Builders of low-voltage switchboards need a three-pole moulded case circuit breaker to guard 250 A feeders against overload and short circuit. It also serves as an occasional hand switch. It is bolted upright to a panel indoors, with the supply at the top and the load at the bottom.

Up must mean ON, down OFF, and a trip must show in between. The contacts must move at their own speed, however slowly the handle is pushed, and must open on a fault even if the handle is held. The handle must never show OFF while a pole is welded shut. Electricians must reach the cables and settings without exposing the switching parts. No auxiliary supply is available.

The maker builds switchgear. Its toolroom can support side-moving tool parts on only a few pieces. Assembly is by hand, with the body lying on its back throughout.

| Item | Target or limit |
|---|---|
| Rating | 660 V, 50 Hz, 250 A |
| Breaking capacity | 35 kA at 400 V |
| Operating life | 8,000 cycles (IEC 60947-2) |
| Overload setting | 100 to 250 A at least |
| Heat loss at 250 A | 60 W at most |
| Handle force | 150 N at most |
| Width, height, depth over handle | 250, 420, 225 mm at most |
| Mass | 15 kg at most |
| Touch protection, cabled | IP20 at front, sides and vents |
| Panel holes | four M6, 75 mm across, 350 mm high |
| Conductors | poles 75 mm apart; M10 lugs or 30 mm flat bars |
| Test set plug | 2 x 5 contacts, 2.54 mm pitch |
| Volume | 6,000 a year |

**Design reasoning**

**What the feeder and the panel settle**

Three poles at 75 mm make 225 mm, so I give each pole one pitch and stop there. The panel holes are 350 mm apart; a 375 mm case just encloses them. Four load cases matter: 250 A for years, 35 kA for milliseconds, the pull of the mechanism's springs at rest, and a hand on the handle.

**One break in each pole**

I weigh two breaks in series against one. My single break needs 213 mm from the crossbar's axis to the top of the case, for arm, arc chute, venting space and terminal. Mirrored for a second break, that is 426 mm. It passes the 420 mm limit before the releases have any room. I take one break, with the space below the crossbar for current sensing.

The settings could sit in front of the mechanism, but the setting unit is 27 mm thick. The handle would have to grow by as much, from 204 to 231 mm over the panel, past the 225 mm limit. The unit goes below the handle.

**Carrying 250 A**

The bars are 5 mm copper, blanked and silver-plated. At 30 mm wide the line bar carries 250 / 150 = 1.7 A/mm². Near the contact it widens to 50 mm, and a slot leaves a 17 mm tongue rooted at the lower end, at 250 / 85 = 2.9 A/mm². The current runs down the sides and back up the tongue, so its field drives the arc upward into the chute. In a plain bar it would arrive from above and press the arc down toward the mechanism.

Each moving arm is 16 x 8 mm copper. Two 40 mm² braids connect it, at 250 / 80 = 3.1 A/mm², one on each side of its holder. They are welded to the arm and to a small pad that is screwed down once the crossbar is in place. The tips are sintered silver-nickel, brazed on.

**Closing and opening at their own speed**

If the handle drove the contacts directly, a one-second push would let a hundred current zeros pass over a creeping gap. So two tension springs pull on the knee of a toggle. The handle swings 32 degrees and carries their line over centre, the knee snaps, and the crossbar turns 17 degrees. Open, the tips stand 25 mm apart at the middle and 23 mm at the nearer edge.

After the tips meet, the crossbar goes on and swings each arm back 3 degrees on its spring. On an 87 mm lever that is 4.6 mm of wear allowance, with about 68 N at the tip. Three poles at 68 N on a 98 mm lever ask 20 N·m of the crossbar, or about 540 N in the lower links. The springs add nearly 600 N at the knee, so the upper links carry about 1.1 kN. That calls for case-hardened links and pins. Stiffer springs would close harder, but the 150 N hand limit stands against them.

Two horns on the crossbar stand in the way of the handle's yoke. They lever sticking contacts open, and are there to keep the handle from OFF while a pole is welded. Whether they bear a hard pull must still be worked out and tested.

**Tripping**

The upper links hang on a cradle, not on the frame. A latch holds the cradle, and a catch on a trip bar holds the latch, so a light push releases the whole spring force even with the handle held. Let go, the handle comes to rest on the fallen cradle, 15.5 degrees above OFF, and so shows the trip.

For overload, a bimetal strip is simple, but its heating goes with the square of the current: 6 to 1 between 100 and 250 A. I prefer a transformer on each load bar. With 2,500 turns it gives 0.1 A at 250 A, which both informs and feeds the circuit board. A capacitor then fires a bought solenoid at the trip bar.

That capacitor is empty when the breaker closes onto a fault. Each pole therefore also has an iron armature that the bar's own field pulls in, from about 2,500 A by estimate. Its tail strikes the trip bar directly.

**Arc and insulation**

Ten 2 mm steel plates at 5.5 mm pitch split the arc in each pole. They are staked into vulcanised fibre walls, with a fibre grid above. Baffles turn the gas from the line terminals into the hood. A barrier in the main cover, slotted for each arm, shields the mechanism. Neighbouring line bars are 25 mm apart, with a moulded wall between them whose cover joint is lapped.

**Case and tooling**

Base, covers, handle and both shafts are compression-moulded glass-filled polyester, which does not melt under the arc as a thermoplastic would. One large cover would be simpler, but reaching a cable would open everything. I use three: a hood over the line terminals, a lower cover over the load terminals, with an opening for the settings, and the main cover between them. The setting unit's edge blocks a straight socket to the middle load bolt, so there the unit must first come forward.

Most walls have 0.6 degrees of draft, and 3 degrees where the mould halves shut on each other. Shaft bearings are open slots in the base, closed by tongues of the cover, so they need no side movements. Among the compression-moulded pieces only the hood needs slides, for its vents; among the injection mouldings, only the bobbin, for its bore. The thick decks under the terminals are cored from behind, which saves mass and evens the walls.

Frame, magnets and arc plates are stamped and zinc-plated. Holes close to bends are drilled afterwards. Cradle, latch and catch are ground on their working faces after hardening. Panel, tray, shutter and bobbins are flame-retardant injection mouldings.

I buy the fasteners, 33 base inserts, solenoid, potentiometers, lamps, test socket, clips and busbar sleeves.

**Building it on its back**

1. Press inserts into the base and lay in the terminal nuts. Screw down the bars, with transformers and calibrated releases already on the load bars.
2. Lay in the crossbar with arms, springs and lower links; screw down the braid pads.
3. Screw in the riveted frame with cradle, latch and trip bar. Push in the knee pin from the side, which lies in front of the base.
4. Hook on the main springs with the cradle tripped, and screw on the yoke and handle.
5. Add solenoid, wiring, chutes, terminal bolts, shields and baffles.
6. Fit main cover and hood, plug in and screw down the setting unit, then fit the lower cover.

**Check against the brief**

| Target | Verdict |
|---|---|
| 660 V, 250 A | to be tested: dielectric and temperature rise |
| 35 kA at 400 V | to be tested; only a short-circuit test can prove it |
| 8,000 cycles | to be tested |
| 100 to 250 A setting | to be tested with the controller's firmware, which is not part of this design |
| 60 W | to be tested; estimate 35 W with new contacts |
| 150 N | to be tested; estimate 70 N to close, 95 N to reset |
| Size | met: 225 x 375 x 204 mm over the handle, against 250 x 420 x 225 mm |
| 15 kg | to be weighed; estimate 11 kg |
| IP20 | met: widest clear vent slot 9 mm against a 12 mm finger |
| Panel holes | met: M6 at 75 x 350 mm |
| Conductors | met: 75 mm pitch, 11 mm holes; the shielded entry is 36 mm wide at the bar |
| Test plug | met: 2 x 5 at 2.54 mm |
| 6,000 a year | not costed; moulds and press tools are chosen for this number |

Some weak spots stay open. The crossbar has play and twists, so the outer poles keep only about 3.2 mm of the wear allowance and an estimated 53 N; heating tests with worn tips must show whether the crossbar has to be stiffer. The braids bend rather tightly beside their holders, so their fatigue must be worked out, and their length with it. The main springs' hooks aren't in the model yet; they are to be sized for the 8,000 cycles, not for frequent switching. The magnetic release works near saturation, so a degree of its armature's swing, about 0.6 of a turn on the calibrating screw, shifts the threshold by roughly 400 A; each release must therefore be set under current. The transformer plug may be pulled only with the breaker isolated, because an open transformer under load gives a dangerous voltage. Safe unplugging under load is missed, for the plug drawn here is a plain one. Before release it must give way to one whose cable half shorts each transformer's winding before the contacts part. Its shorting contacts, and its fit behind the board and in the tray's 42 x 20 mm window, have still to be worked out, then proved by pulling it under load in a test.

design.py (build123d, millimetres) builds the pieces and their assembly, and ends with product, the parts list, where each made piece names the folder of its shop programs. Its other words: bodies: what moves as one, the first standing still; joins: how the copies of a body hold; joints: a tree, each at 0 in the pose drawn; holds_by: the pair that keeps a setting, or hand, or load; stops: copies that meet at the end of a range; loops: pins that close a linkage; followers: pushed along until they touch; springs: their two ends; order: each copy with the way it comes from, and how far; show: about six seconds of the product at work; stands: false if it is held, hung or bolted down; mounted: what a wall, door or bench holds; in_place: wound, tied or threaded where it sits; yearly: how many are made in a year; spec: the ratings, loads, sizes and flows of such a product; tools: tool points with their payload; harnesses: wires and cables with their ends, holds and runs, cut to length. Part 1 of 3:

FILE: design.py
"""Three-pole moulded case circuit breaker, 250 A, 660 V, standing OFF with its latch set."""

from math import acos, atan2, cos, degrees, dist, radians, sin, sqrt, tan

from build123d import *
from build123d.topology import topo_explore_connected_faces


# ---- Case: x across, y from the front face to the back, z up
HALF, HEIGHT, SEAM, BACK = 112.5, 375, 67, 142
PITCH = 75
POLES = (-PITCH, 0, PITCH)
SIDES = (-1, 1)
DRAFT = 0.6  # on all moulded walls
SHUT_OFF = 3  # the draft of openings in which the mould's halves shut on each other
CORNER = 2  # radius of the case's inside corners
WALL, SIDE_WALL, END_WALL, THIN_WALL, NOTCH_WALL = 5, 6, 10, 4, 4.5
PLAY = 0.2
FLOOR = BACK - WALL
LOWER_SEAM, HOOD_SEAM, SEAM_GAP = 95, 301, 0.2
FOOT_BEVEL, HEAD_BEVEL = [(107, 0), (HALF, 14)], [(HALF, 360), (108, HEIGHT)]
BASE_STEPS = [(HALF, 27), (111, 27), (111, 60), (HALF, 60), (HALF, 105), (108.5, 110), (108.5, 210), (111, 210), (111, 348), (HALF, 348)]
BASE_INSIDE = 104.5
PARTITION, PARTITION_ROOT = PITCH / 2, 6.4  # walls between the poles
ARC_PARTITION, ARC_PILLAR = 8.4, 16.6  # the covers' walls and screw pillars between the arc chambers
LAP, LAP_T, SPIGOT_D, HOOD_LAP, LAP_PLAY = 5, 2, 10.5, (9, 3.5), 0.3  # tongues that lap the seams between the arc chambers
BAY_X, BAY_Z, LEDGE_X = 48.5, (102, 230), (30.4, 48.3)  # the walls step outward round the mechanism
LEDGE_CORES, LEDGE_CORE_D = [(s * 40, 222) for s in SIDES], 9  # cored from behind, where the frame's ledges meet these steps
MOUNT_Z, MOUNT_HOLE, MOUNT_WELL, MOUNT_SEAT, MOUNT_HALF = (12, 362), 6.9, 14, 130, 15  # four M6 panel screws
OPENING, OPENING_END = 42, 130  # conductor entries, this wide at the seam
SET_BACK = 2.5  # of the end bands and of the floors between the ribs
RIB_PITCH, RIB, RIB_FADE = 21.5, 4.5, (188, 198)
BEZEL_HALF, BEZEL_Z, BEZEL_FRONT, BEZEL_WALL = 37, (150, 238), -10, 3.5
WINDOW_HALF, WINDOW_Z = 16, (162.5, 226.5)
BAND_Z, BAND_FRONT = (285, 348), -2.5
HOOD_NOTCH, FOOT_NOTCH, FOOT_BAND = (20.5, 25), (24, 22), 25
HOOD_RECESS, HOOD_BOSS_END = (15.5, 27), 12
HOOD_ROOM = 0.5  # under the hood's band and bosses, so that it seats on the base alone
SIDE_VENT_Y, SIDE_VENT, SIDE_VENT_FOOT = (11.5, 28, 44.5), 9, 305
TOP_VENTS = [(0, 14, 20, 14), (0, 39, 20, 26), (-16.5, 28, 6, 9), (16.5, 28, 6, 9)]  # x from the pole, y, width, length
FINGER_D, VENT_BAR = 12, (3, 1.5)  # the bar's width, and how far it is sunk
COVER_SCREWS = [(s * x, z) for x, z in ((41, 102.5), (PARTITION, 290)) for s in SIDES]
HOOD_SCREWS = [(s * PARTITION, 308) for s in SIDES]
LOWER_SCREWS = [(s * 104.5, 63.5) for s in SIDES]
COVER_SEAT, END_SEAT, SCREW_NOTCH, SCREW_ROOM, EDGE_RECESS, M5_CLEAR = 27, 8.5, 13, 8, (6, 14), 5.5
INSERT_D, INSERT_L, PILLAR_D = 7, 10, 13
RATING_PLATE, RATING_Z, RATING_T, RATING_FLOOR = (62, 30), 118, 0.5, 1.5
RATING_SCREWS = [(s * 27, t * 11.5) for s in SIDES for t in SIDES]
SMALL_HOLE, M3_CLEAR, RIVET_HOLE, SCREW_HOLE = 2.4, 3.4, 4.1, 5.3
PILOT = {2.2: 1.9, 2.9: 2.5}  # mouths of the cored holes for thread-forming screws

# ---- Setting unit
PANEL_Z, PANEL_FRONT, PANEL_BACK = (43, 85.5), 1.5, 4
PANEL_EDGE = [(74, PANEL_Z[0]), (74, 76.5), (70, 80.5), (70, PANEL_Z[1])]
PANEL_SCREWS = [(s * 70.5, 64) for s in SIDES]
UPPER_ROW, LOWER_ROW = 72.5, 53.5
DIALS = [(-55, UPPER_ROW, 9), (-21.5, UPPER_ROW, 9), (21.5, UPPER_ROW, 11), (-55, LOWER_ROW, 9),
         (-21.5, LOWER_ROW, 7), (-1.5, LOWER_ROW, 3), (21.5, LOWER_ROW, 12), (45.5, LOWER_ROW, 11)]  # x, z, ticks
DIAL_D, TICK_R, TICK_START, TICK_STEP, TICK = 6, 5.8, 250, 27, (2.2, 0.7, 0.3)
LAMPS = [(x, 80) for x in (-39, -4, 41.5)]
BUTTON, SOCKET, SOCKET_SIZE = (51, 67), (62.5, 61.5), (9, 20)
BLIND_HOLES = [(s * 80, z) for s in SIDES for z in (30, 85)]
BLIND_HOLE, LAMP_D, BUTTON_D, BUTTON_TRAVEL = (6, 5), 3, 3.4, 0.3
SWITCH_HEIGHT = 13  # the test button ends 1.5 under the panel's face, and is pressed with a tool
TRAY_SCREWS, TRAY_RESTS = [[(s * PARTITION, z) for s in SIDES] for z in (33, 82)]  # the unit stands on posts of the base
TRAY_HALF, TRAY_Z, TRAY_FLOOR, TRAY_T, TRAY_EAR_R = 75.2, (38.5, 89), 26, 2.2, 0.7
BOARD_HALF, BOARD_Z, BOARD_Y, BOARD_T = 66.5, (42, 85.5), 16, 1.6
BOARD_SCREWS = [(-38, 46), (-46.5, 81.5), (60, 46), (60, 81.5), (12.5, 81.5)]
STORE, STORE_D, PANEL_PLAY = (4, 71), 18, 1  # the capacitor that fires the solenoid
DIAL_LEGS = (4.4, 0.5, 2)  # across, along, hole: the potentiometers' fixing lugs
CT_PLUG, TRIP_PLUG, PLUG_PITCH = (-38, 64), (-38, 56.5), 2.5  # JST XH sockets, 6 and 2 ways
PLUG_WINDOW = (62, 42, 20)  # z, width, height: a finger and thumb reach the ends of each plug

# ---- Current path
BAR_Y, BAR_T, BAR_HALF, NECK_HALF = 116, 5, 15, 12.5
DECK = BAR_Y + BAR_T
LINE_Z, LOAD_Z = (241, 364), (8, 152)
TERMINAL_HOLE, TERMINAL_END = 11, 15  # single-bolt pad for a cable lug M10 or a 30 mm bar
TERMINAL_Z = (LOAD_Z[0] + TERMINAL_END, LINE_Z[1] - TERMINAL_END)
LINE_SCREWS, LOAD_SCREW, BAR_HOLE = (311, 328), 43, 5.5
BRAID_PAD, BRAID_PAD_T, BRAID_PAD_Z = (2 * NECK_HALF, 14), 3, 144
PAD_HOLES = [(s * 4.9, BRAID_PAD_Z) for s in SIDES]
PAD_WING_X, PAD_WING_END, PAD_CORNER = 18, 133, 2  # the pad straddles the load bar, and a braid is welded inside each wing
DECK_Z, DECK_T, NUT_BOSS, NUT_POCKET = (50, 238), 7, 27, 19
NUT, WASHER, LOCK_WASHER, BOLT = (10, 16, 8.4), (20, 4.75, 2), (18.1, 3.95, 2.2), (10, 16, 6.4, 25)
M5_LOCK_WASHER, SMALL_LOCK_WASHER = (9.2, 2.05, 1.2), (6.2, 1.55, 0.8)
CONTACT_Z, TIP_L, TIP_T, FIXED_TIP_W = 260, 16, 3, 14
LOOP_HALF, TONGUE_HALF, LOOP_SLOT, TONGUE_Z = 25, 8.5, 5, (251, 285)
SHIELD_HALF, SHIELD_T, SHIELD_IN, LUG_ROOM = 23, 1.5, 4, (36, 25)  # terminal shields; SHIELD_IN: from the end of the case; the slot passes a lug DIN 46235 of 150 mm2
BAFFLE_HALF, BAFFLE_Z = 27.5, sum(LINE_SCREWS) / 2
BARRIER_Z, ARM_SLOT, ARM_SLOT_END = (243.5, 248.5), 11.5, 62
CHUTE_HALF, CHUTE_WALL, CHUTE_Y, CHUTE_Z = 25.3, 2.5, (51, 124), (250, 301)
PLATES, PLATE_T, PLATE_PITCH, PLATE_Y, PLATE_Z = 10, 2, 5.5, 108, (254, 291)
PLATE_TABS, TAB, TAB_OUT, TAB_SPLAY = (262, 282), 7, 0.7, 0.6
GRID_Z, GRID_T, GRID_Y, GRID_TABS = 295, 1.5, (55, 113), (66, 102)
GRID_SLOTS, GRID_SLOT, GRID_PITCH = 9, 2.5, 5
CORE_Z, CORE_STACK, CORE_LIMB, CORE_WINDOW, CORE_Y = 59, 20, 8, 14, (78, 123)
BOBBIN_T, COIL_BUILD, FLANGE_OVER, BOBBIN_HALF, INSULATION = 1.2, 6.5, 3.5, CORE_WINDOW - 0.3, 1

# ---- Mechanism
# Its points are (u, v) from the handle's pivot: u up, v toward the front
PIVOT_Y, PIVOT_Z = 52, 184
SWING, RESET, THROW, WIPE = 32, 3, 17, 3  # degrees: handle to ON, handle past OFF, crossbar, arm on its spring
# Of the 4.6 mm of wipe at the tips, play and the crossbar's twist leave 3.2 on the outer poles; a short circuit throws the arms 11 degrees back against their springs
# Pins, spring loops, the reset cam and the latching faces are greased with MoS2
CRADLE_SWING, CRADLE_RESET, LATCH_SWING, TRIP_SWING, CLAP = 13.5, 2.6, 11, 12.5, 9
SHEET, HARD_T, LINK_T = 2.5, 3, 2
PIN, PIN_END, PIN_HOLE, PIN_HEAD, RIVET_SPREAD, SLEEVE_D = 8, 6, 8.1, 1, 2, 12
LINK_PIN, LINK_PIN_END, LINK_PIN_HOLE = 6, 4.5, 6.1
CROSSBAR, CROSSBAR_D, TRIP_BAR, TRIP_BAR_D, COLLAR_X = (-22, -38), 19, (-62, -40), 10, 52
CROSSBAR_CORE = 7  # a cored hole where each holder thickens the shaft
CRADLE_PIVOT, LATCH_PIVOT, RESET_PIN = (34.5, 32.5), (-77, 4), (-34, 25)
UPPER_LINK, LOWER_LINK, LUG, LINK_HALF = 29, 33, (38, 2), 7
TOGGLE_LEAN, TOGGLE_SHORT, SPRING_LEAN = 11, 7, 5  # degrees: the closed toggle, how far it stops short of straight, the spring pin when OFF
UPPER_X, LOWER_X, SPRING_X, CLIP_X, KNEE_HALF, KNEE_WINDOW, STOP_PIN, LOOP_GROOVE = 1.7, 3.9, 15.9, 6, 21.5, 8.4, 5, 6.5
FRAME_X, YOKE_X, FRAME_BACK, FEET_U, FOOT_HALF, FOOT_SCREW_X, FOOT_END = 26, 29, -42, (-46, 35), 7, 38, 44.7
FRAME_PLAY, SADDLE_T = 0.6, 6.5  # the frame stays clear of shafts and saddles
FOOT_V = FRAME_BACK - 0.5 - 2 * SHEET
YOKE_TOP, YOKE_WEB, YOKE_RADIUS, SPRING_R, BUSH = 54.5, (-14, 4), 3.8, 44, (PIN, 1.4, 3.3)  # bush: outside, wall, length
KICKER_U, KICKER_X, KICKER_TOP, KICKER_R, KICK = (-8, 4), (29.2, 38), 36, 5.5, 66  # horns of the crossbar, and the way that the yoke's edge pushes them
SHUTTER_R, SHUTTER_T, SHUTTER_HALF, SHUTTER_ARC = 57, 2, 20, (41, 146)
GRIP_ROOT, GRIP_TIP, GRIP_END, GRIP_HALF, GRIP_FOOT, GRIP_SCREW, PEG_D = (-11, 2), (-5, 1.3), 114, (13.7, 13), (-11.5, 10), (-4.2, 0), 4
GRIP_PEGS = [(GRIP_SCREW[0], s * 10) for s in SIDES]
ARM_T, ARM_HALF, ARM_PIVOT, ARM_PIN, ARM_HOLE = 8, 8, (11, -28), 5, 5.1
HOLDER_HALF, HOLDER_U, HOLDER_BACK, SLOT_FLOOR, RELIEF_U, RELIEF_FLOOR = 9, (-7.5, 65.5), -35, -15.5, (11, 46.5), -5.6
BLOW_OPEN = (20, -8.7)  # from here on the arm's slot is this deep
CHEEK_END = 42  # the holder's cheeks fall away up to here, and bare the arm's flanks for the braids
TOWER_U, TOWER_TOP, TOWER_FLOOR = 56, 17, 13
CATCH_T, CATCH_HALF, CATCH_V, CATCH_EYE, LATCH_EYE = 2, 9, (-2, 15), (5.3, 10.5), (11, -26)
MAGNET_Z, MAGNET_HALF, MAGNET_T, MAGNET_RIVETS, CLAPPER_PIN, CLAPPER_OFF = (88, 120), 17.5, 4, (95, 107), (110.5, 113), 7
CLAPPER_HOLES, EAR_R, SPACER, END_PLAY = (4, 4.2), 5, (8, 1.85, 4), 1  # the spacers keep the flux out of the hinge
TAIL_HALF, TAIL_END, STOP_SCREW_U, PAD_U, PAD_D = 4.5, 23.5, 17, 13, 5  # the armature's tail stays under the trip bar's pad to the end of its stroke
STOP_SCREW_L, PAD_HEIGHT, PADDLE, FINGER = 16, 6.45, (8, 4, -2), (6.8, 7, 41)  # paddle: width, front, back; finger: thickness, width, length
SOLENOID_FRAME, SOLENOID_W, SOLENOID_H, SOLENOID_T, SOLENOID_AXIS, SOLENOID_SCREW, SOLENOID_HOLES = 39, 28, 24, 1.6, 13.1, 3, 20
SOLENOID_PLUNGER, SOLENOID_PIN, SOLENOID_STROKE, SOLENOID_SPRING, SOLENOID_EYE, SOLENOID_EYE_D = 10, 3, 10, 7, 9, 3
SOLENOID_LEADS, LEAD_PITCH = (15.4, SOLENOID_W / 2, SOLENOID_H - 2), 2  # where its leads leave the frame
SOLENOID_X, SOLENOID_Z, PLUNGER_TRAVEL = 87.5, 149.3, 7  # the bracket's lip shortens the stroke, for more force
BRACKET_Y, BRACKET_SCREWS = 72, [(56.5, 233), (98.5, 221)]  # both posts stand beyond the bows of the braids
MAIN_SPRING, CONTACT_SPRING, LATCH_SPRING, CLAPPER_SPRING = (19.6, 3.6), (12, 2.1), (5.4, 0.5), (9.5, 1)  # outside, wire

# ---- Wiring
WELD_T, PAD_WELD, ARM_WELD = 4, (123, 45), (48, -4)  # a braid's ends are pressed flat; it leaves the pad at (y, degrees), and the arm at (u, v) from its pin
BRAID_L, BRAID_LEAN, BRAID_SPLAY, BRAID_BOW = 84, 38, 25, (100, 188)  # free length; degrees to the front and to the side at the arm; (y, z) of its bow, in front of the arm's pin
CLAMP_Y, CLAMP_Z, CLAMP_W, CLAMP_T, CLAMP_REACH = 56, 62, 12, 1.2, 11  # P-clips on posts of the partitions; reach: from the screw to the bundle
CLAMP_SCREWS, TRUNK_D, BRANCH_D, PAIR_D = [(s * PARTITION, CLAMP_Z) for s in SIDES], 5, 4, 3.6  # bundles of eight, four and two leads
TIE_Z, TIE_NOTCH = (136, 111), (5, 2.5)  # waists of the bracket's tongue, for the ties of the solenoid's leads; length, depth
LEAD_WAY = (10, 5)  # width and depth of their notch in the covers' end walls
SERVICE_L, SERVICE_LOOP = 80, (-66, 66, 16)  # length; x, z, radius: the slack that lets the setting unit come forward to be plugged, clear of the lower cover's end wall


def turned(point, angle, about=(0, 0)):
    """The point turned about the origin, then moved to about."""
    c, s = cos(radians(angle)), sin(radians(angle))
    return (about[0] + c * point[0] - s * point[1], about[1] + s * point[0] + c * point[1], *point[2:])


def heading(a, b):
    return degrees(atan2(b[1] - a[1], b[0] - a[0]))


def own(corners, origin):
    return [(c[0] - origin[0], c[1] - origin[1], *c[2:]) for c in corners]


def both_sides(half):
    """A whole outline from its right half."""
    return [*half, *[(-c[0], *c[1:]) for c in reversed(half)]]


def rect(x0, x1, y0, y1, r=0):
    return [(x0, y0, r), (x1, y0, r), (x1, y1, r), (x0, y1, r)]


def centred(x, y, w, h, r=0):
    return rect(x - w / 2, x + w / 2, y - h / 2, y + h / 2, r)


LUG_OFF = turned(LUG, THROW, CROSSBAR)
LUG_ON, KNEE_ON = turned(LUG, 0, CROSSBAR), turned((UPPER_LINK, 0), TOGGLE_SHORT)
TOP = turned((0, KNEE_ON[0] + sqrt(LOWER_LINK**2 - KNEE_ON[1] ** 2)), TOGGLE_LEAN, LUG_ON)
FOLD = degrees(acos((UPPER_LINK**2 + dist(TOP, LUG_OFF) ** 2 - LOWER_LINK**2) / (2 * UPPER_LINK * dist(TOP, LUG_OFF))))
KNEE = turned((UPPER_LINK, 0), heading(TOP, LUG_OFF) - FOLD, TOP)
KNEE_STOP = turned((LINK_HALF + STOP_PIN / 2, -17), TOGGLE_LEAN - TOGGLE_SHORT, TOP)
SPRING_PIN = turned((0, SPRING_R), SPRING_LEAN)
OPEN_STOP = turned((TOWER_U + 3, TOWER_TOP + PIN / 2), THROW, CROSSBAR)
CRADLE_STOP = (31, 12)
KICKER_AT = turned(turned((KICKER_U[1] - KICKER_R, KICKER_TOP - KICKER_R), THROW, CROSSBAR), -RESET)
PILLARS = (CRADLE_PIVOT, LATCH_PIVOT, OPEN_STOP, CRADLE_STOP)
ARM_AT = turned(ARM_PIVOT, THROW, CROSSBAR)
TIP_SEAT = (CONTACT_Z - PIVOT_Z - CROSSBAR[0] - ARM_PIVOT[0], PIVOT_Y - BAR_Y + 2 * TIP_T - CROSSBAR[1] - ARM_PIVOT[1])
CLAPPER_AT = (CLAPPER_PIN[1] - PIVOT_Z, PIVOT_Y - CLAPPER_PIN[0])
MAIN_SPRING_L = dist(KNEE, SPRING_PIN) + (PIN + LOOP_GROOVE) / 2  # inside the loops, which go round the pins
CONTACT_SPRING_L = TOWER_FLOOR - ARM_PIVOT[1] - ARM_HALF
LATCH_SPRING_ENDS = (Vector(TRIP_BAR[0] - CATCH_EYE[1], TRIP_BAR[1] - CATCH_T / 2, (CATCH_EYE[0] + CATCH_HALF) / 2), Vector(*turned(LATCH_EYE, 0, LATCH_PIVOT)) - Vector(0, HARD_T / 2))
LATCH_SPRING_L = (LATCH_SPRING_ENDS[1] - LATCH_SPRING_ENDS[0]).length
CLAPPER_SPRING_L = BAR_Y - CLAPPER_PIN[0] + CLAPPER_OFF

# ---- Outlines of the blanked pieces: corners (x, y, radius)
LINE_BAR = both_sides([(LOOP_HALF, LINE_Z[0], 5), (LOOP_HALF, 300, 5), (BAR_HALF, 310, 5), (BAR_HALF, LINE_Z[1], 3)])
LOOP = [(s * x, z, r) for s, way in ((1, 1), (-1, -1)) for x, z, r in
        [(TONGUE_HALF, TONGUE_Z[1], 3), (TONGUE_HALF, TONGUE_Z[0], 2.4), (TONGUE_HALF + LOOP_SLOT, TONGUE_Z[0], 2.4), (TONGUE_HALF + LOOP_SLOT, TONGUE_Z[1] + LOOP_SLOT, 8)][::way]]
LOAD_BAR = both_sides([(BAR_HALF, LOAD_Z[0], 3), (BAR_HALF, DECK_Z[0] - 6, 3), (NECK_HALF, DECK_Z[0] - 1, 3), (NECK_HALF, LOAD_Z[1], 3)])
ARM = [(-18, -ARM_HALF, 7), (57, -ARM_HALF, 8),
       *[turned((TIP_SEAT[0] + u, TIP_SEAT[1] + v, r), -WIPE) for u, v, r in ((-17, 0, 8), (10, 0, 4), (15, 9, 4), (8, 16, 4), (-23, 16, 8))],
       (58, ARM_HALF, 6), (-7, ARM_HALF, 4), (-11, SLOT_FLOOR - ARM_PIVOT[1], 4), (-18, SLOT_FLOOR - ARM_PIVOT[1], 4)]
TAB_END = CHUTE_HALF + CHUTE_WALL + TAB_OUT
WALL_OUT = CHUTE_HALF + CHUTE_WALL
STAKED_TAB = [(CHUTE_HALF, TAB / 2, 0), (WALL_OUT, TAB / 2, 0), (WALL_OUT, TAB / 2 + TAB_SPLAY, 0), (TAB_END, TAB / 2 + TAB_SPLAY, 0.3)]  # one half
tabs = lambda places, half: [(x, p + s * w, r) for p in places for s in SIDES for x, w, r in half[::-s]]
arc_plate_outline = lambda tab: both_sides([(1.5, 283, 1), (8, 274, 4), (8, 259, 2), (12, PLATE_Z[0], 2), (CHUTE_HALF, PLATE_Z[0], 1), *tabs(PLATE_TABS, tab), (CHUTE_HALF, PLATE_Z[1], 1)])
GRID = both_sides([(CHUTE_HALF, GRID_Y[0], 1), *tabs(GRID_TABS, [(CHUTE_HALF, TAB / 2, 0), (WALL_OUT, TAB / 2, 0.5)]), (CHUTE_HALF, GRID_Y[1], 1)])
GRID_SLOT_L = GRID_Y[1] - GRID_Y[0] - 10
CHUTE_SIDE = rect(*CHUTE_Y, *CHUTE_Z, 1.5)
CHUTE_SLOTS = [*[centred(PLATE_Y - PLATE_T / 2 - k * PLATE_PITCH, z, PLATE_T + PLAY, TAB + PLAY) for k in range(PLATES) for z in PLATE_TABS],
               *[centred(y, GRID_Z + GRID_T / 2, TAB + PLAY, GRID_T + PLAY) for y in GRID_TABS]]
slotted = lambda half, back, slot, floor: both_sides([(half, SEAM + 0.1, 1), (half, back, 1), (slot / 2, back, 1), (slot / 2, floor, 1)])
TERMINAL_SHIELD = slotted(SHIELD_HALF, OPENING_END, LUG_ROOM[0], BAR_Y - LUG_ROOM[1])
ARC_BAFFLE = slotted(BAFFLE_HALF, DECK, 2 * BAR_HALF + 2, BAR_Y - 0.5)
RATING = both_sides([(RATING_PLATE[0] / 2, t * RATING_PLATE[1] / 2, 1) for t in SIDES])
link = lambda length: [(-LINK_HALF, -LINK_HALF, 6.9), (length + 8, -LINK_HALF, 6.9), (length + 8, LINK_HALF, 6.9), (-LINK_HALF, LINK_HALF, 6.9)]
LEDGE, NOSE, NOSE_R, CAM = 17, -71, 1, 51  # the cradle's latch face, its end, and the way that its reset cam faces
CRADLE_R, STOP_R, STOP_WAY = dist(CRADLE_PIVOT, (NOSE, LEDGE)), dist(CRADLE_PIVOT, CRADLE_STOP), heading(CRADLE_PIVOT, CRADLE_STOP)
CRADLE = own([(41, 39.7, 7.1), (27.3, 39.7, 7.1), (27.3, 28, 3), (14, 28, 8), (TOP[0] + 3, TOP[1] + 6.5, 6), (TOP[0] - 4, TOP[1] + 6.5, 6), (-21.5, 14.5, 6),
              turned((-PIN / 2, -11, 4.5), CAM, RESET_PIN), turned((-PIN / 2, 4.5, 1.5), CAM, RESET_PIN), (NOSE + 6, LEDGE + 1.5, 1), (NOSE + 5, LEDGE, 0.8), (NOSE, LEDGE, NOSE_R),
              *[turned((CRADLE_R / cos(radians(a)), 0, r), heading(CRADLE_PIVOT, (NOSE, LEDGE)) + CRADLE_SWING - a, CRADLE_PIVOT) for a, r in ((CRADLE_SWING / 2, 90), (0, 1.5))],
              (-56, -6, 4), (-44, 2, 8), (-20, 1, 6), (-11, 6, 8), (2, 6, 8), (12, 2, 5),
              *[turned((STOP_R + u, -PIN / 2 - 0.1, r), STOP_WAY - CRADLE_RESET, CRADLE_PIVOT) for u, r in ((9, 5), (-PIN / 2 - 1, 3))],
              *[turned((STOP_R + u, PIN / 2 + v, r), STOP_WAY + CRADLE_SWING, CRADLE_PIVOT) for u, v, r in ((-PIN / 2 - 1, 0, 3), (4, 0, 2), (4, 9, 4))]], CRADLE_PIVOT)
HOOK_SLOPE, HOOK_U = 4, (-2.4, 1.2)
HOOK_AT = (NOSE + NOSE_R - LATCH_PIVOT[0], LEDGE - NOSE_R - LATCH_PIVOT[1])
HOOK_ROOT, HOOK_TIP = [turned((u, NOSE_R, r), HOOK_SLOPE, HOOK_AT) for u, r in zip(HOOK_U, (0.5, 0.3))]
SEAR_U, SEAR_V, SEAR_LAP = TRIP_BAR[0] - CATCH_V[1] - LATCH_PIVOT[0], TRIP_BAR[1] + CATCH_T / 2 - LATCH_PIVOT[1], 1.5
SEAR = [(SEAR_U, SEAR_V - SEAR_LAP, 0.3), (SEAR_U, SEAR_V, 0)]
STEP_U, RAMP = SEAR_U + 1.2, 2  # in a reset the latch swings clear of the catch; the ramp leads the catch back under the step and onto the sear
SEAR_RAMP = [(STEP_U, SEAR_V, 0.4), (STEP_U + RAMP, SEAR_V + RAMP, 1), (STEP_U, SEAR_V + 2 * RAMP, 2)]
LATCH = [(7.1, -3.5, 6), (7.1, 3.5, 6), (HOOK_ROOT[0], 7.5, 2), HOOK_ROOT, HOOK_TIP, (HOOK_TIP[0] - 1, HOOK_TIP[1] + 5, 2), (-2.5, HOOK_TIP[1] + 5, 4), (-7.1, 1.5, 7), (-7.1, -20, 8),
         turned((*SEAR[0][:2], 1), -LATCH_SWING - 2), turned((SEAR_U, SEAR[0][1] - 0.2, 20), -LATCH_SWING / 2), *SEAR, *SEAR_RAMP, (STEP_U, LATCH_EYE[1] - 4.5, 2),
         (LATCH_EYE[0] + 4.5, LATCH_EYE[1] - 4.5, 4), (LATCH_EYE[0] + 4.5, LATCH_EYE[1] + 4.5, 4), (3, LATCH_EYE[1] + 4.5, 3), (3, -10, 6)]
CATCH_HOLES = [CATCH_EYE, *[(s * 4, CATCH_V[0] + 4.5) for s in SIDES]]  # one for the spring's loop, two that key it in the trip bar
CATCH = both_sides([(CATCH_HALF, CATCH_V[0], 1), (CATCH_HALF, CATCH_V[1], 1)])
notch = lambda at, d: [(at[0] - d / 2, FRAME_BACK, 1), (at[0] - d / 2, at[1] + d / 2, d / 2 - 0.1), (at[0] + d / 2, at[1] + d / 2, d / 2 - 0.1), (at[0] + d / 2, FRAME_BACK, 1)]
foot = lambda u, end: [(u - FOOT_HALF, FRAME_BACK, 0.5), (u - FOOT_HALF, end, 0), (u + FOOT_HALF, end, 0), (u + FOOT_HALF, FRAME_BACK, 0.5)]
side_plate = lambda end: [
    (-73, FRAME_BACK, 1.5), *notch(TRIP_BAR, TRIP_BAR_D + 2 * FRAME_PLAY), *foot(FEET_U[0], end), *notch(CROSSBAR, CROSSBAR_D + 2 * FRAME_PLAY), *foot(FEET_U[1], end), (47, FRAME_BACK, 2),
    (CRADLE_PIVOT[0] + 7.5, CRADLE_PIVOT[1] + 7, 6), (CRADLE_PIVOT[0] - 3, CRADLE_PIVOT[1] + 7, 6),
    *[turned(c, SPRING_LEAN - SWING) for c in ((PIN / 2, SPRING_R + 3, 1.5), (PIN / 2, SPRING_R - 6, 4))], (0, 34, 8), (-18, 28, 8),
    *[turned((dist((0, 0), RESET_PIN) + u, PIN / 2, r), heading((0, 0), RESET_PIN) + RESET) for u, r in ((-8, 4), (5, 1.5))], (LATCH_PIVOT[0] - 7, LATCH_PIVOT[1] + 5, 6), (LATCH_PIVOT[0] - 7, -10, 8)]
YOKE_BEND = YOKE_TOP - SHEET - YOKE_RADIUS
YOKE_LEG = [(YOKE_WEB[0], YOKE_BEND - 3, 1.5), (-20, YOKE_BEND - 3, 5), (-43, 29, 7), *[turned((KICKER_R, v, r), KICK, KICKER_AT) for v, r in ((8, 3), (-12, 3))], (8.5, -9, 8), (8.5, 6, 8), (YOKE_WEB[1], 28, 8)]
MAGNET_U = tuple(z - CLAPPER_PIN[1] for z in MAGNET_Z)
BAR_V = CLAPPER_PIN[0] - DECK  # the back of the load bar, from the armature's pin
pole_face = lambda u: CLAPPER_OFF / cos(radians(CLAP)) + u * tan(radians(CLAP))
MAGNET_LEG = [(MAGNET_U[1], pole_face(-3), 2), (-3, pole_face(-3), 2), (MAGNET_U[0], pole_face(MAGNET_U[0]), 1)]
EAR_X, EAR_U = MAGNET_HALF - SPACER[2] - END_PLAY / 2 - MAGNET_T, (-EAR_R, EAR_R)
POLE_END = [(MAGNET_U[0], MAGNET_HALF + MAGNET_T, 1), (-9, MAGNET_HALF + MAGNET_T, 1), (-9, TAIL_HALF, 1.5), (EAR_U[0], TAIL_HALF, 0.4)]
armature = lambda ear, round_off=0: [(u, s * x, r) for s in SIDES for u, x, r in [*POLE_END, *[(u, ear, round_off) for u in EAR_U], (EAR_U[1], TAIL_HALF, 0.4), (TAIL_END, TAIL_HALF, 2)][::-s]]
SOLENOID_SCREWS = [(SOLENOID_X, SOLENOID_Z + s * SOLENOID_HOLES / 2) for s in SIDES]
BRACKET_X, BRACKET_Z, BRACKET_ARM = (51.3, 104), (130, *[z + 6 for _, z in BRACKET_SCREWS[::-1]]), 11.5  # z: its foot, and the ends of the outer and the inner arm
LEAD_X, GUIDE_Z = BRACKET_X[0] + BRACKET_ARM / 2, (104, 146)  # a tongue carries the trip lead over the trip bar
waist = lambda z: [(BRACKET_ARM / 2 - inset, z + s * TIE_NOTCH[0] / 2) for s in SIDES for inset in (0, TIE_NOTCH[1])[::-s]]
GUIDE = [(LEAD_X + s * x, z, 1.2) for s in SIDES for x, z in [(BRACKET_ARM / 2, GUIDE_Z[0]), *waist(TIE_Z[1]), *waist(TIE_Z[0])][::s]]
LIP_X, LIP_H = (SOLENOID_X - 9, SOLENOID_X + 2), 21
PLUNGER_STOP = SOLENOID_Z + SOLENOID_FRAME / 2 + SOLENOID_SPRING + SOLENOID_EYE + PLUNGER_TRAVEL
bracket = lambda end: [(SOLENOID_X - 13, BRACKET_Z[0], 3), (SOLENOID_X + 13, BRACKET_Z[0], 3), (BRACKET_X[1], 172, 3), (BRACKET_X[1], BRACKET_Z[1], 3), (BRACKET_X[1] - BRACKET_ARM, BRACKET_Z[1], 3),
                       (BRACKET_X[1] - BRACKET_ARM, 180, 1.4), (LIP_X[1], 180, 1.4), (LIP_X[1], end, 0), (LIP_X[0], end, 0), (LIP_X[0], 180, 2), (BRACKET_X[0] + BRACKET_ARM, 180, 2),
                       (BRACKET_X[0] + BRACKET_ARM, BRACKET_Z[2], 3), (BRACKET_X[0], BRACKET_Z[2], 3), *GUIDE, (BRACKET_X[0] + BRACKET_ARM, GUIDE_Z[1], 3), (SOLENOID_X - 13, GUIDE_Z[1], 3)]
CORE_U = both_sides([(CORE_WINDOW, CORE_Y[1], 1), (CORE_WINDOW, CORE_Y[0], 0), (CORE_WINDOW + CORE_LIMB, CORE_Y[0], 0), (CORE_WINDOW + CORE_LIMB, CORE_Y[1] + CORE_LIMB, 2)])

CUT = Mode.SUBTRACT
UP, DOWN = (Align.CENTER, Align.CENTER, Align.MIN), (Align.CENTER, Align.CENTER, Align.MAX)


# ---- Features that many pieces share
def profile(corners, plane=Plane.XY):
    """A face from corners (x, y) or (x, y, radius), whose normal is the plane's."""
    with BuildSketch() as sketch:
        with BuildLine():
            FilletPolyline([c[:2] for c in corners], radius=[(*c, 0)[2] for c in corners], close=True)
        make_face()
    face = sketch.face()
    return plane.location * (face if face.normal_at().Z > 0 else -face)


def arched(x, y, w, h):
    """An upright slot whose ends are shallow arches."""
    r, slope = 0.8 * w, radians(30)
    apex = h / 2 + r * (1 / cos(slope) - 1)
    end = [(w / 2, apex - w / 2 * tan(slope), 1.5), (0, apex, r), (-w / 2, apex - w / 2 * tan(slope), 1.5)]
    return [(x + s * u, y + s * v, radius) for s in SIDES for u, v, radius in end]


def drafted(corners, y0, y1, draft=DRAFT):
    """An outline in (x, z) at y0, drawn to y1 and narrowing by its draft."""
    plane = Plane.XZ.offset(-y0)
    solid = Solid.extrude(profile(corners, plane), (0, y1 - y0, 0))
    walls = solid.faces().filter_by(Axis.Y, reverse=True)
    return solid.draft(walls, plane, draft if y1 < y0 else -draft) if draft else solid


def prism(corners, y0, y1, mode=Mode.ADD, draft=DRAFT):
    add(drafted(corners, y0, y1, draft), mode=mode)


def posts(places, d, y0, y1, mode=Mode.ADD, draft=DRAFT):
    """Round bosses or cored holes at (x, z), d across at y0 and narrowing to y1."""
    with Locations(*[Location((x, y0, z), (90 if y1 < y0 else -90, 0, 0)) for x, z, *_ in places]):
        h = abs(y1 - y0)
        return Cone(d / 2, d / 2 - h * tan(radians(draft)), h, align=UP, mode=mode) if draft else Cylinder(d / 2, h, align=UP, mode=mode)


def inside_corner(edge):
    normals = [Face(face).normal_at(edge @ 0.5) for face in topo_explore_connected_faces(edge)]
    return normals[0].get_angle(normals[-1]) > 10 and edge.is_interior


def round_inside(edges, radius=CORNER):
    fillet([edge for edge in edges if inside_corner(edge)], radius)


def insert_holes(places, y):
    """Seats for inserts from y on, 0.2 tight at the floor, with room for the screw's tip."""
    posts(places, INSERT_D, y, y + INSERT_L, CUT)
    posts(places, M5_CLEAR + 0.2, y, y + INSERT_L + 2.5, CUT)


def holes(places, d):
    """Through holes along z."""
    with Locations(*[p[:2] for p in places]):
        Cylinder(d / 2, 2 * BACK, mode=CUT)


def channel(half, web, length, way=1, radius=MAGNET_T, t=MAGNET_T):
    """A sheet bent to a U along x: legs inside at z = +-half, the web's outside at y = web, the legs toward -way."""
    for inset, mode in ((0, Mode.ADD), (t, CUT)):
        side, top, r = half + t - inset, web - way * inset, radius + t - inset
        extrude(profile([(top, -side, r), (top, side, r), (web - way * length, side, 0), (web - way * length, -side, 0)], Plane.YZ), length, both=True, mode=mode)


def partitions(y0, y1):
    """The two walls between the poles with their steps round the mechanism; in the cover they begin beside it."""
    t = PARTITION_ROOT / 2
    step = lambda k: [(BAY_X + k * t, BAY_Z[1] + k * t), (PARTITION + k * t, BAY_Z[1] + k * t)]
    if y0 > SEAM:
        edge = lambda k: [(PARTITION + k * t, END_WALL / 2), (PARTITION + k * t, BAY_Z[0] - k * t), (BAY_X + k * t, BAY_Z[0] - k * t), *step(k), (PARTITION + k * t, HEIGHT - END_WALL / 2)]
    else:
        edge = lambda k: [(BAY_X + k * t, LOWER_SEAM + 2), *step(k), (PARTITION + k * t, HOOD_SEAM - 3)]
    for s in SIDES:
        prism([(s * x, z) for x, z in edge(1) + edge(-1)[::-1]], y0, y1)


def at_poles(heights):
    return [(x, z) for x in POLES for z in heights]


def depth(point):
    """(y, z) of a point of the mechanism."""
    return PIVOT_Y - point[1], PIVOT_Z + point[0]


MOUNTS = [(s * PARTITION, z) for s in SIDES for z in MOUNT_Z]
FRAME_SCREWS = [(s * FOOT_SCREW_X, PIVOT_Z + u) for s in SIDES for u in FEET_U]
FOOT_Y = PIVOT_Y - FOOT_V
CASE_SCREWS = COVER_SCREWS + HOOD_SCREWS + LOWER_SCREWS
ARC_SCREWS = COVER_SCREWS[2:] + HOOD_SCREWS
BAR_SCREWS = at_poles((LOAD_SCREW, *LINE_SCREWS))
PAD_SCREWS = [(pole + x, z) for pole in POLES for x, z in PAD_HOLES]
INSERTS = [(CASE_SCREWS, SEAM), (BAR_SCREWS + PAD_SCREWS, DECK), (FRAME_SCREWS, FOOT_Y), (BRACKET_SCREWS, BRACKET_Y), (TRAY_SCREWS, TRAY_FLOOR + TRAY_T), (CLAMP_SCREWS, CLAMP_Y)]  # places, y of the mouth
SHAFTS = ((CROSSBAR, CROSSBAR_D), (TRIP_BAR, TRIP_BAR_D))


def seam_ribs(play):
    return [drafted(rect(s * PARTITION - LAP_T / 2 - play, s * PARTITION + LAP_T / 2 + play, DECK_Z[1] - play, HEIGHT - HOOD_NOTCH[1] - 2 + play), SEAM, SEAM - LAP - play, SHUT_OFF) for s in SIDES]


def seam_tongues(play=0, mode=Mode.ADD):
    """They stand on the base between the arc chambers and round the screws there; with play, their grooves in the covers."""
    add(seam_ribs(play), mode=mode)
    posts(ARC_SCREWS, SPIGOT_D + 2 * play, SEAM, SEAM - LAP - play, mode)


def hood_tongue(x, play=0):
    """It laps the hood into the end of the main cover."""
    return rect(x - HOOD_LAP[0] / 2 - play, x + HOOD_LAP[0] / 2 + play, HOOD_SEAM - HOOD_LAP[1] - play, HOOD_SEAM + 2)


# ---- Case
def conductor_entry(x, end):
    return drafted(centred(x, end, OPENING, 2 * END_WALL + 1.6), SEAM, OPENING_END, SHUT_OFF)


def make_base():
    with BuildPart() as base:
        prism(both_sides(FOOT_BEVEL + BASE_STEPS + HEAD_BEVEL), SEAM, BACK)
        outside = base.edges()
        prism(rect(-BASE_INSIDE, BASE_INSIDE, END_WALL, HEIGHT - END_WALL), SEAM, DECK, CUT)
        prism(rect(-BASE_INSIDE, BASE_INSIDE, DECK_Z[0] - 0.6, DECK_Z[1] + 0.6), SEAM, FLOOR, CUT)
        partitions(FLOOR, SEAM)
        posts(COVER_SCREWS + HOOD_SCREWS, PILLAR_D + 1.5, FLOOR, SEAM)
        posts([(x - s * 0.5, z) for s, (x, z) in zip(SIDES, LOWER_SCREWS)], PILLAR_D, FLOOR, SEAM)
        for s in SIDES:  # blocks that shut the covers' notches
            for z0, z1 in ((END_WALL / 2, FOOT_NOTCH[1] + NOTCH_WALL), (HEIGHT - HOOD_NOTCH[1] - NOTCH_WALL, HEIGHT - END_WALL / 2)):
                prism(rect(s * PARTITION - MOUNT_HALF, s * PARTITION + MOUNT_HALF, z0, z1), FLOOR, SEAM)
        for x, z in TRAY_SCREWS:
            half = PILLAR_D / 2 + 1
            prism(rect(x - half, x + half, END_WALL, z + half, half - 0.5), FLOOR, SEAM)
        posts(TRAY_SCREWS, PILLAR_D, SEAM, TRAY_FLOOR + TRAY_T)
        posts(TRAY_RESTS, PILLAR_D + 1.5, FLOOR, TRAY_FLOOR + TRAY_T)
        posts(BRACKET_SCREWS, PILLAR_D + 1.5, FLOOR, BRACKET_Y)
        posts(CLAMP_SCREWS, PILLAR_D + 1.5, FLOOR, CLAMP_Y)
        for x in POLES:
            prism(centred(x, BRAID_PAD_Z, *BRAID_PAD), FLOOR, DECK)
            for s in SIDES:  # ribs for the arc baffle
                prism(rect(x + s * (BAFFLE_HALF - 3), x + s * (PARTITION if abs(x + s) < PITCH else BAFFLE_HALF + 4), BAFFLE_Z - 7, BAFFLE_Z + 5), DECK, SEAM)
        for x, z in FRAME_SCREWS:  # ledges for the frame's feet
            prism(rect(*[edge if x > 0 else -edge for edge in LEDGE_X], z - FOOT_HALF, z + FOOT_HALF + WALL * (z > PIVOT_Z)), FLOOR, FOOT_Y)
        for s in SIDES:  # saddles on a rib behind each side plate take the thrust of links and latch
            x = s * (FRAME_X + SHEET)
            prism(rect(x - SADDLE_T / 2, x + SADDLE_T / 2, depth(TRIP_BAR)[1], depth(CROSSBAR)[1]), FLOOR, FOOT_Y)
            for point, d in SHAFTS:
                prism(centred(x, depth(point)[1], SADDLE_T, d + 5), FLOOR, PIVOT_Y - FRAME_BACK + FRAME_PLAY)
        for x in POLES:  # seats of the transformers
            prism(centred(x, CORE_Z + CORE_STACK / 2, 2 * CORE_WINDOW, CORE_STACK), FLOOR, CORE_Y[1] + CORE_LIMB)
        for z0, z1 in ((END_WALL + THIN_WALL, DECK_Z[0] - WALL), (DECK_Z[1] + WALL, HEIGHT - END_WALL - THIN_WALL)):  # the decks are cored from behind
            prism(rect(-BASE_INSIDE, BASE_INSIDE, z0, z1), BACK, DECK + DECK_T, CUT)
        posts(at_poles(TERMINAL_Z), NUT_BOSS, DECK + DECK_T - 1, BACK)
        posts(MOUNTS, MOUNT_WELL + 6, DECK + DECK_T - 1, BACK)
        round_inside(edge for edge in base.edges() - outside if round(edge.center().Y, 2) not in (SEAM, BRACKET_Y, FOOT_Y))  # the seats stay flat
        posts(BAR_SCREWS, PILLAR_D, DECK + DECK_T - 1, FLOOR)
        pockets = []
        for x in POLES:
            for end, way in ((0, 1), (HEIGHT, -1)):  # conductor entry, with a groove for its shield
                pockets += [conductor_entry(x, end), drafted(centred(x, end, OPENING, 2 * (END_WALL + CORNER + THIN_WALL)), SEAM, DECK, SHUT_OFF),
                            drafted(centred(x, end + way * SHIELD_IN, 2 * SHIELD_HALF + 1.6, SHIELD_T + 1.5), SEAM, OPENING_END)]
            pockets.append(drafted(centred(x, BAFFLE_Z, 2 * BAFFLE_HALF + 1.6, SHIELD_T + 1.5), SEAM, DECK))
            for s in SIDES:  # grooves for the chute's walls
                pockets.append(drafted(rect(x + s * (CHUTE_HALF - PLAY), x + s * (CHUTE_HALF + CHUTE_WALL + PLAY), CHUTE_Z[0] - PLAY, CHUTE_Z[1] + PLAY), DECK - CORNER, CHUTE_Y[1]))
            for z in TERMINAL_Z:  # captive M10 nut
                pockets.append(drafted([turned((NUT_POCKET / 2, 0), 60 * k, (x, z)) for k in range(6)], DECK, DECK + NUT[2] + PLAY))
        add(pockets, mode=CUT)
        for point, d in SHAFTS:  # open bearings in the walls
            y, z = depth(point)
            r, lean = d / 2 + PLAY, (y - SEAM) * tan(radians(2 * DRAFT))
            extrude(profile([(SEAM, z - r - lean, 0), (y + r, z - r + 0.1, r - 0.2), (y + r, z + r - 0.1, r - 0.2), (SEAM, z + r + lean, 0)], Plane.YZ), BAY_X + 3.3, both=True, mode=CUT)
        posts(at_poles(TERMINAL_Z), TERMINAL_HOLE, DECK, FLOOR + 1, CUT)
        posts(LEDGE_CORES, LEDGE_CORE_D, BACK, BAR_Y, CUT)
        posts(MOUNTS, MOUNT_WELL, SEAM, MOUNT_SEAT, CUT)
        posts(MOUNTS, MOUNT_HOLE, MOUNT_SEAT, BACK, CUT)
        seam_tongues()
        posts(ARC_SCREWS, INSERT_D + 0.4, SEAM - LAP, SEAM, CUT)
        for places, y in INSERTS:
            insert_holes(places, y)
    return base.part


COVER_Z = (LOWER_SEAM + SEAM_GAP / 2, HOOD_SEAM - SEAM_GAP / 2)
COVER_INSIDE, COLLAR_END, LATCH_WALL = 6, 14, 2.8
BEZEL_INSIDE = both_sides([(BEZEL_HALF - BEZEL_WALL, BEZEL_Z[0] + BEZEL_WALL), (BEZEL_HALF - BEZEL_WALL, 217), (27, BEZEL_Z[1] - BEZEL_WALL)])  # clear of the partitions' roots


def shutter_room(mode=Mode.ADD):
    """What the shutter sweeps through, with its play."""
    half = [(SHUTTER_HALF + 1, SHUTTER_R + SHUTTER_T + 0.6), (SHUTTER_HALF + 3, 0)]
    return revolve(profile(both_sides(half), Plane(origin=(0, PIVOT_Y, PIVOT_Z))), Axis((0, PIVOT_Y, PIVOT_Z), (1, 0, 0)), mode=mode)


def chute_way(x):
    """The chute's way out through the end of the main cover"""
    return drafted(centred(x, HOOD_SEAM, 2 * TAB_END + 2, 16), SEAM, CHUTE_Y[0] - PLAY, SHUT_OFF)


def lead_way():
    """The trip lead's notch, open to the seam, so that either cover lifts off it"""
    root, top = LEAD_WAY[0] / 2, LEAD_WAY[0] / 2 - LEAD_WAY[1] * tan(radians(SHUT_OFF))
    section = profile(both_sides([(root, SEAM), (top, SEAM - LEAD_WAY[1], CORNER)]), Plane(origin=(LEAD_X, 0, LOWER_SEAM)))
    return extrude(section, 2 * THIN_WALL, both=True, mode=Mode.PRIVATE)

def make_main_cover():
    ribs = [(k + 0.5) * RIB_PITCH for k in range(-5, 5)]
    with BuildPart() as cover:
        prism(rect(-HALF, HALF, *COVER_Z), SEAM, 0)
        slope = [(0, RIB_FADE[1]), (SET_BACK, BAND_Z[0]), (SET_BACK, HOOD_SEAM), (-1, HOOD_SEAM), (-1, RIB_FADE[1])]
        extrude(profile(slope, Plane.YZ), HALF, both=True, mode=CUT)
        for x in ribs:  # narrow ribs above, narrow grooves below; both fade out at mid height
            prism(rect(x - RIB / 2, x + RIB / 2, RIB_FADE[1] - 2, BAND_Z[0] - 0.3), SET_BACK, 0, draft=0)
            if abs(x) > BEZEL_HALF:
                extrude(profile([(0, RIB_FADE[0]), (SET_BACK, LOWER_SEAM), (0, LOWER_SEAM)], Plane.YZ.offset(x)), RIB / 2, both=True, mode=CUT)
        prism(rect(-RATING_PLATE[0] / 2 - 1.5, RATING_PLATE[0] / 2 + 1.5, LOWER_SEAM, BEZEL_Z[0] + 1), 0, RATING_FLOOR, CUT, 0)
        prism(rect(-BEZEL_HALF, BEZEL_HALF, *BEZEL_Z, 1), SET_BACK, BEZEL_FRONT, draft=1)
        outside = cover.edges()
        prism(rect(SIDE_WALL - HALF, HALF - SIDE_WALL, COVER_Z[0] + THIN_WALL, COVER_Z[1] - THIN_WALL), SEAM, COVER_INSIDE, CUT)
        prism(rect(-PARTITION, PARTITION, COVER_Z[0] + LATCH_WALL, BAY_Z[0]), SEAM, COVER_INSIDE, CUT)  # room for the latch
        prism(BEZEL_INSIDE, COVER_INSIDE, BEZEL_FRONT + BEZEL_WALL, CUT)
        prism(rect(-WINDOW_HALF - THIN_WALL, WINDOW_HALF + THIN_WALL, WINDOW_Z[0] - BEZEL_WALL, WINDOW_Z[1] + BEZEL_WALL), BEZEL_FRONT + BEZEL_WALL, COLLAR_END)  # collar that follows the shutter
        partitions(COVER_INSIDE, SEAM)
        for s in SIDES:
            prism(rect(s * PARTITION - ARC_PARTITION / 2, s * PARTITION + ARC_PARTITION / 2, BAY_Z[1] - PARTITION_ROOT / 2, COVER_Z[1] - 2), COVER_INSIDE, SEAM)
        prism(rect(2 - HALF, HALF - 2, *BARRIER_Z), COVER_INSIDE, SEAM)  # a barrier that shuts the arc chambers toward the mechanism
        prism(centred(0, PLATE_TABS[0], 2 * HALF - 4, THIN_WALL), COVER_INSIDE, CHUTE_Y[0] - PLAY)  # a rib that holds the chutes down
        for x, z in COVER_SCREWS:
            way = 1 if z < PIVOT_Z else -1
            end = COVER_Z[z > PIVOT_Z]
            prism(rect(x - SCREW_NOTCH / 2 - THIN_WALL, x + SCREW_NOTCH / 2 + THIN_WALL, end + 2 * way, z + way * (SCREW_ROOM + 3.5)), COVER_INSIDE, COVER_SEAT + THIN_WALL)
            half = PILLAR_D / 2 if way > 0 else ARC_PILLAR / 2
            prism(rect(x - half, x + half, end + 2 * way, z + way * half), COVER_INSIDE, SEAM)
            if way < 0:
                prism(centred(x, z + 2, 30, 14), COVER_INSIDE, HOOD_BOSS_END + THIN_WALL)
        round_inside(cover.edges() - outside)
        shutter_room(CUT)
        prism(rect(-WINDOW_HALF, WINDOW_HALF, *WINDOW_Z), BEZEL_FRONT, COLLAR_END, CUT)
        for point, d in SHAFTS:  # tongues that shut the open bearings
            y, z = depth(point)
            for s in SIDES:
                prism(centred(s * BAY_X, z, 4.6, d), SEAM, y - d / 2 - 0.3)
        inner, outer = PARTITION - PARTITION_ROOT / 2, PARTITION + PARTITION_ROOT / 2
        for x, span in zip(POLES, ((0.5 - BASE_INSIDE, -outer), (-inner, inner), (outer, BASE_INSIDE - 0.5))):
            prism(rect(*span, BARRIER_Z[0] + 0.8, BARRIER_Z[1] - 0.8), SEAM, BAR_Y - 0.5)
            prism(centred(x, BARRIER_Z[0], ARM_SLOT, 12), BAR_Y, ARM_SLOT_END, CUT)
            add(chute_way(x), mode=CUT)
        for x, z in COVER_SCREWS:
            if z < PIVOT_Z:
                prism(arched(x, COVER_Z[0], SCREW_NOTCH, 2 * (z - COVER_Z[0] + SCREW_ROOM)), 0, COVER_SEAT, CUT)
            else:  # room for the hood's screw bosses
                prism(centred(x, COVER_Z[1], HOOD_RECESS[0] + 7.5, 21), SET_BACK, HOOD_BOSS_END + HOOD_ROOM, CUT)
                posts([(x, z)], 11, SET_BACK, COVER_SEAT, CUT)
                prism(hood_tongue(x, LAP_PLAY), HOOD_BOSS_END, SEAM, CUT)
        seam_tongues(LAP_PLAY, CUT)
        add(lead_way(), mode=CUT)
        posts(COVER_SCREWS, M5_CLEAR + 0.9, SEAM, COVER_SEAT, CUT)
        plate_screws = [(x, RATING_Z + z) for x, z in RATING_SCREWS]
        posts(plate_screws, 6, COVER_INSIDE, COVER_INSIDE + 3.5)
        posts(plate_screws, PILOT[2.2], RATING_FLOOR, COVER_INSIDE + 2, CUT)
    return cover.part


HOOD_OUTLINE = both_sides([(HALF, BAND_Z[0] - 0.7), *HEAD_BEVEL])
HOOD_FRONT, BAND_BACK = SET_BACK - PLAY, SET_BACK - HOOD_ROOM


def hood_notch(x):
    return arched(x, HEIGHT, HOOD_NOTCH[0], 2 * HOOD_NOTCH[1])


def hood_boss(x, z):
    prism(centred(x, z, HOOD_RECESS[0] + 6.5, HOOD_RECESS[1] + 6, 7), BAND_BACK, HOOD_BOSS_END)


def side_vent(s, y):
    face = profile(rect(y - SIDE_VENT / 2, y + SIDE_VENT / 2, SIDE_VENT_FOOT, HEIGHT + 6, 4), Plane.YZ.offset(s * HALF))
    return extrude(-face if s > 0 else face, SIDE_WALL + 2, taper=DRAFT, mode=Mode.PRIVATE)


def top_vents():
    """A sunk bar in each wide vent keeps fingers out"""
    faces = []
    for pole, (x, y, w, length) in ((pole, vent) for pole in POLES for vent in TOP_VENTS):
        mouth = -profile(centred(pole + x, y, w, length, 1), Plane.XY.offset(HEIGHT))
        if w < FINGER_D:
            faces.append((mouth, WALL + 2))
        else:
            halves = [rect(pole + s * VENT_BAR[0] / 2, pole + s * (w - 0.6) / 2, y - (length - 0.6) / 2, y + (length - 0.6) / 2, 1) for s in SIDES]
            faces += [(mouth, VENT_BAR[1]), *[(-profile(half, Plane.XY.offset(HEIGHT - 1)), WALL + 1) for half in halves]]
    return [extrude(face, depth, taper=DRAFT, mode=Mode.PRIVATE) for face, depth in faces]


def make_arc_hood():
    inside = both_sides([(HALF - SIDE_WALL, BAND_Z[0] - 5), (HALF - SIDE_WALL, HEIGHT - WALL - SIDE_WALL), (HALF - 2 * SIDE_WALL, HEIGHT - WALL)])
    with BuildPart() as hood:
        prism(HOOD_OUTLINE, SEAM, BAND_FRONT)
        prism(rect(-HALF - 1, HALF + 1, BAND_Z[1], HEIGHT + 1), BAND_FRONT, HOOD_FRONT, CUT)
        outside = hood.edges()
        prism(inside, SEAM, HOOD_FRONT + THIN_WALL, CUT)
        for x, z in HOOD_SCREWS:
            prism(rect(x - ARC_PARTITION / 2, x + ARC_PARTITION / 2, z, HEIGHT - HOOD_NOTCH[1] - 1), HOOD_FRONT + 3, SEAM)
            prism(rect(x - HOOD_NOTCH[0] / 2 - NOTCH_WALL, x + HOOD_NOTCH[0] / 2 + NOTCH_WALL, HEIGHT - HOOD_NOTCH[1] - NOTCH_WALL, HEIGHT - 2), HOOD_FRONT + 3, SEAM)
            hood_boss(x, z)
            prism(rect(x - ARC_PILLAR / 2, x + ARC_PILLAR / 2, HOOD_SEAM, z + ARC_PILLAR / 2), HOOD_BOSS_END, SEAM)
        for x in POLES:  # ribs that hold the arc baffles down
            prism(centred(x, BAFFLE_Z, NOTCH_WALL, 14), HOOD_FRONT + 3, SEAM)
        round_inside(hood.edges() - outside)
        prism(rect(-HALF - 2, HALF + 2, BAND_Z[0] - 5, HOOD_SEAM + 0.8), SEAM, BAND_BACK, CUT)  # the band laps over the main cover
        for x, z in HOOD_SCREWS:
            hood_boss(x, z)
            prism(hood_tongue(x), HOOD_BOSS_END, SEAM)
            prism(arched(x, z, *HOOD_RECESS), BAND_FRONT, END_SEAT, CUT)
            prism(hood_notch(x), HOOD_FRONT, SEAM, CUT)
        seam_tongues(LAP_PLAY, CUT)
        posts(HOOD_SCREWS, M5_CLEAR + 1.3, SEAM, END_SEAT, CUT)
        add([side_vent(s, y) for s in SIDES for y in SIDE_VENT_Y] + top_vents(), mode=CUT)
    return hood.part


LOWER_TOP, LOWER_INSIDE = LOWER_SEAM - SEAM_GAP / 2, PANEL_BACK - 0.4
LOWER_OUTLINE = both_sides([*FOOT_BEVEL, (HALF, LOWER_TOP)])


def foot_notch(s):
    return arched(s * PARTITION, 0, FOOT_NOTCH[0], 2 * FOOT_NOTCH[1])
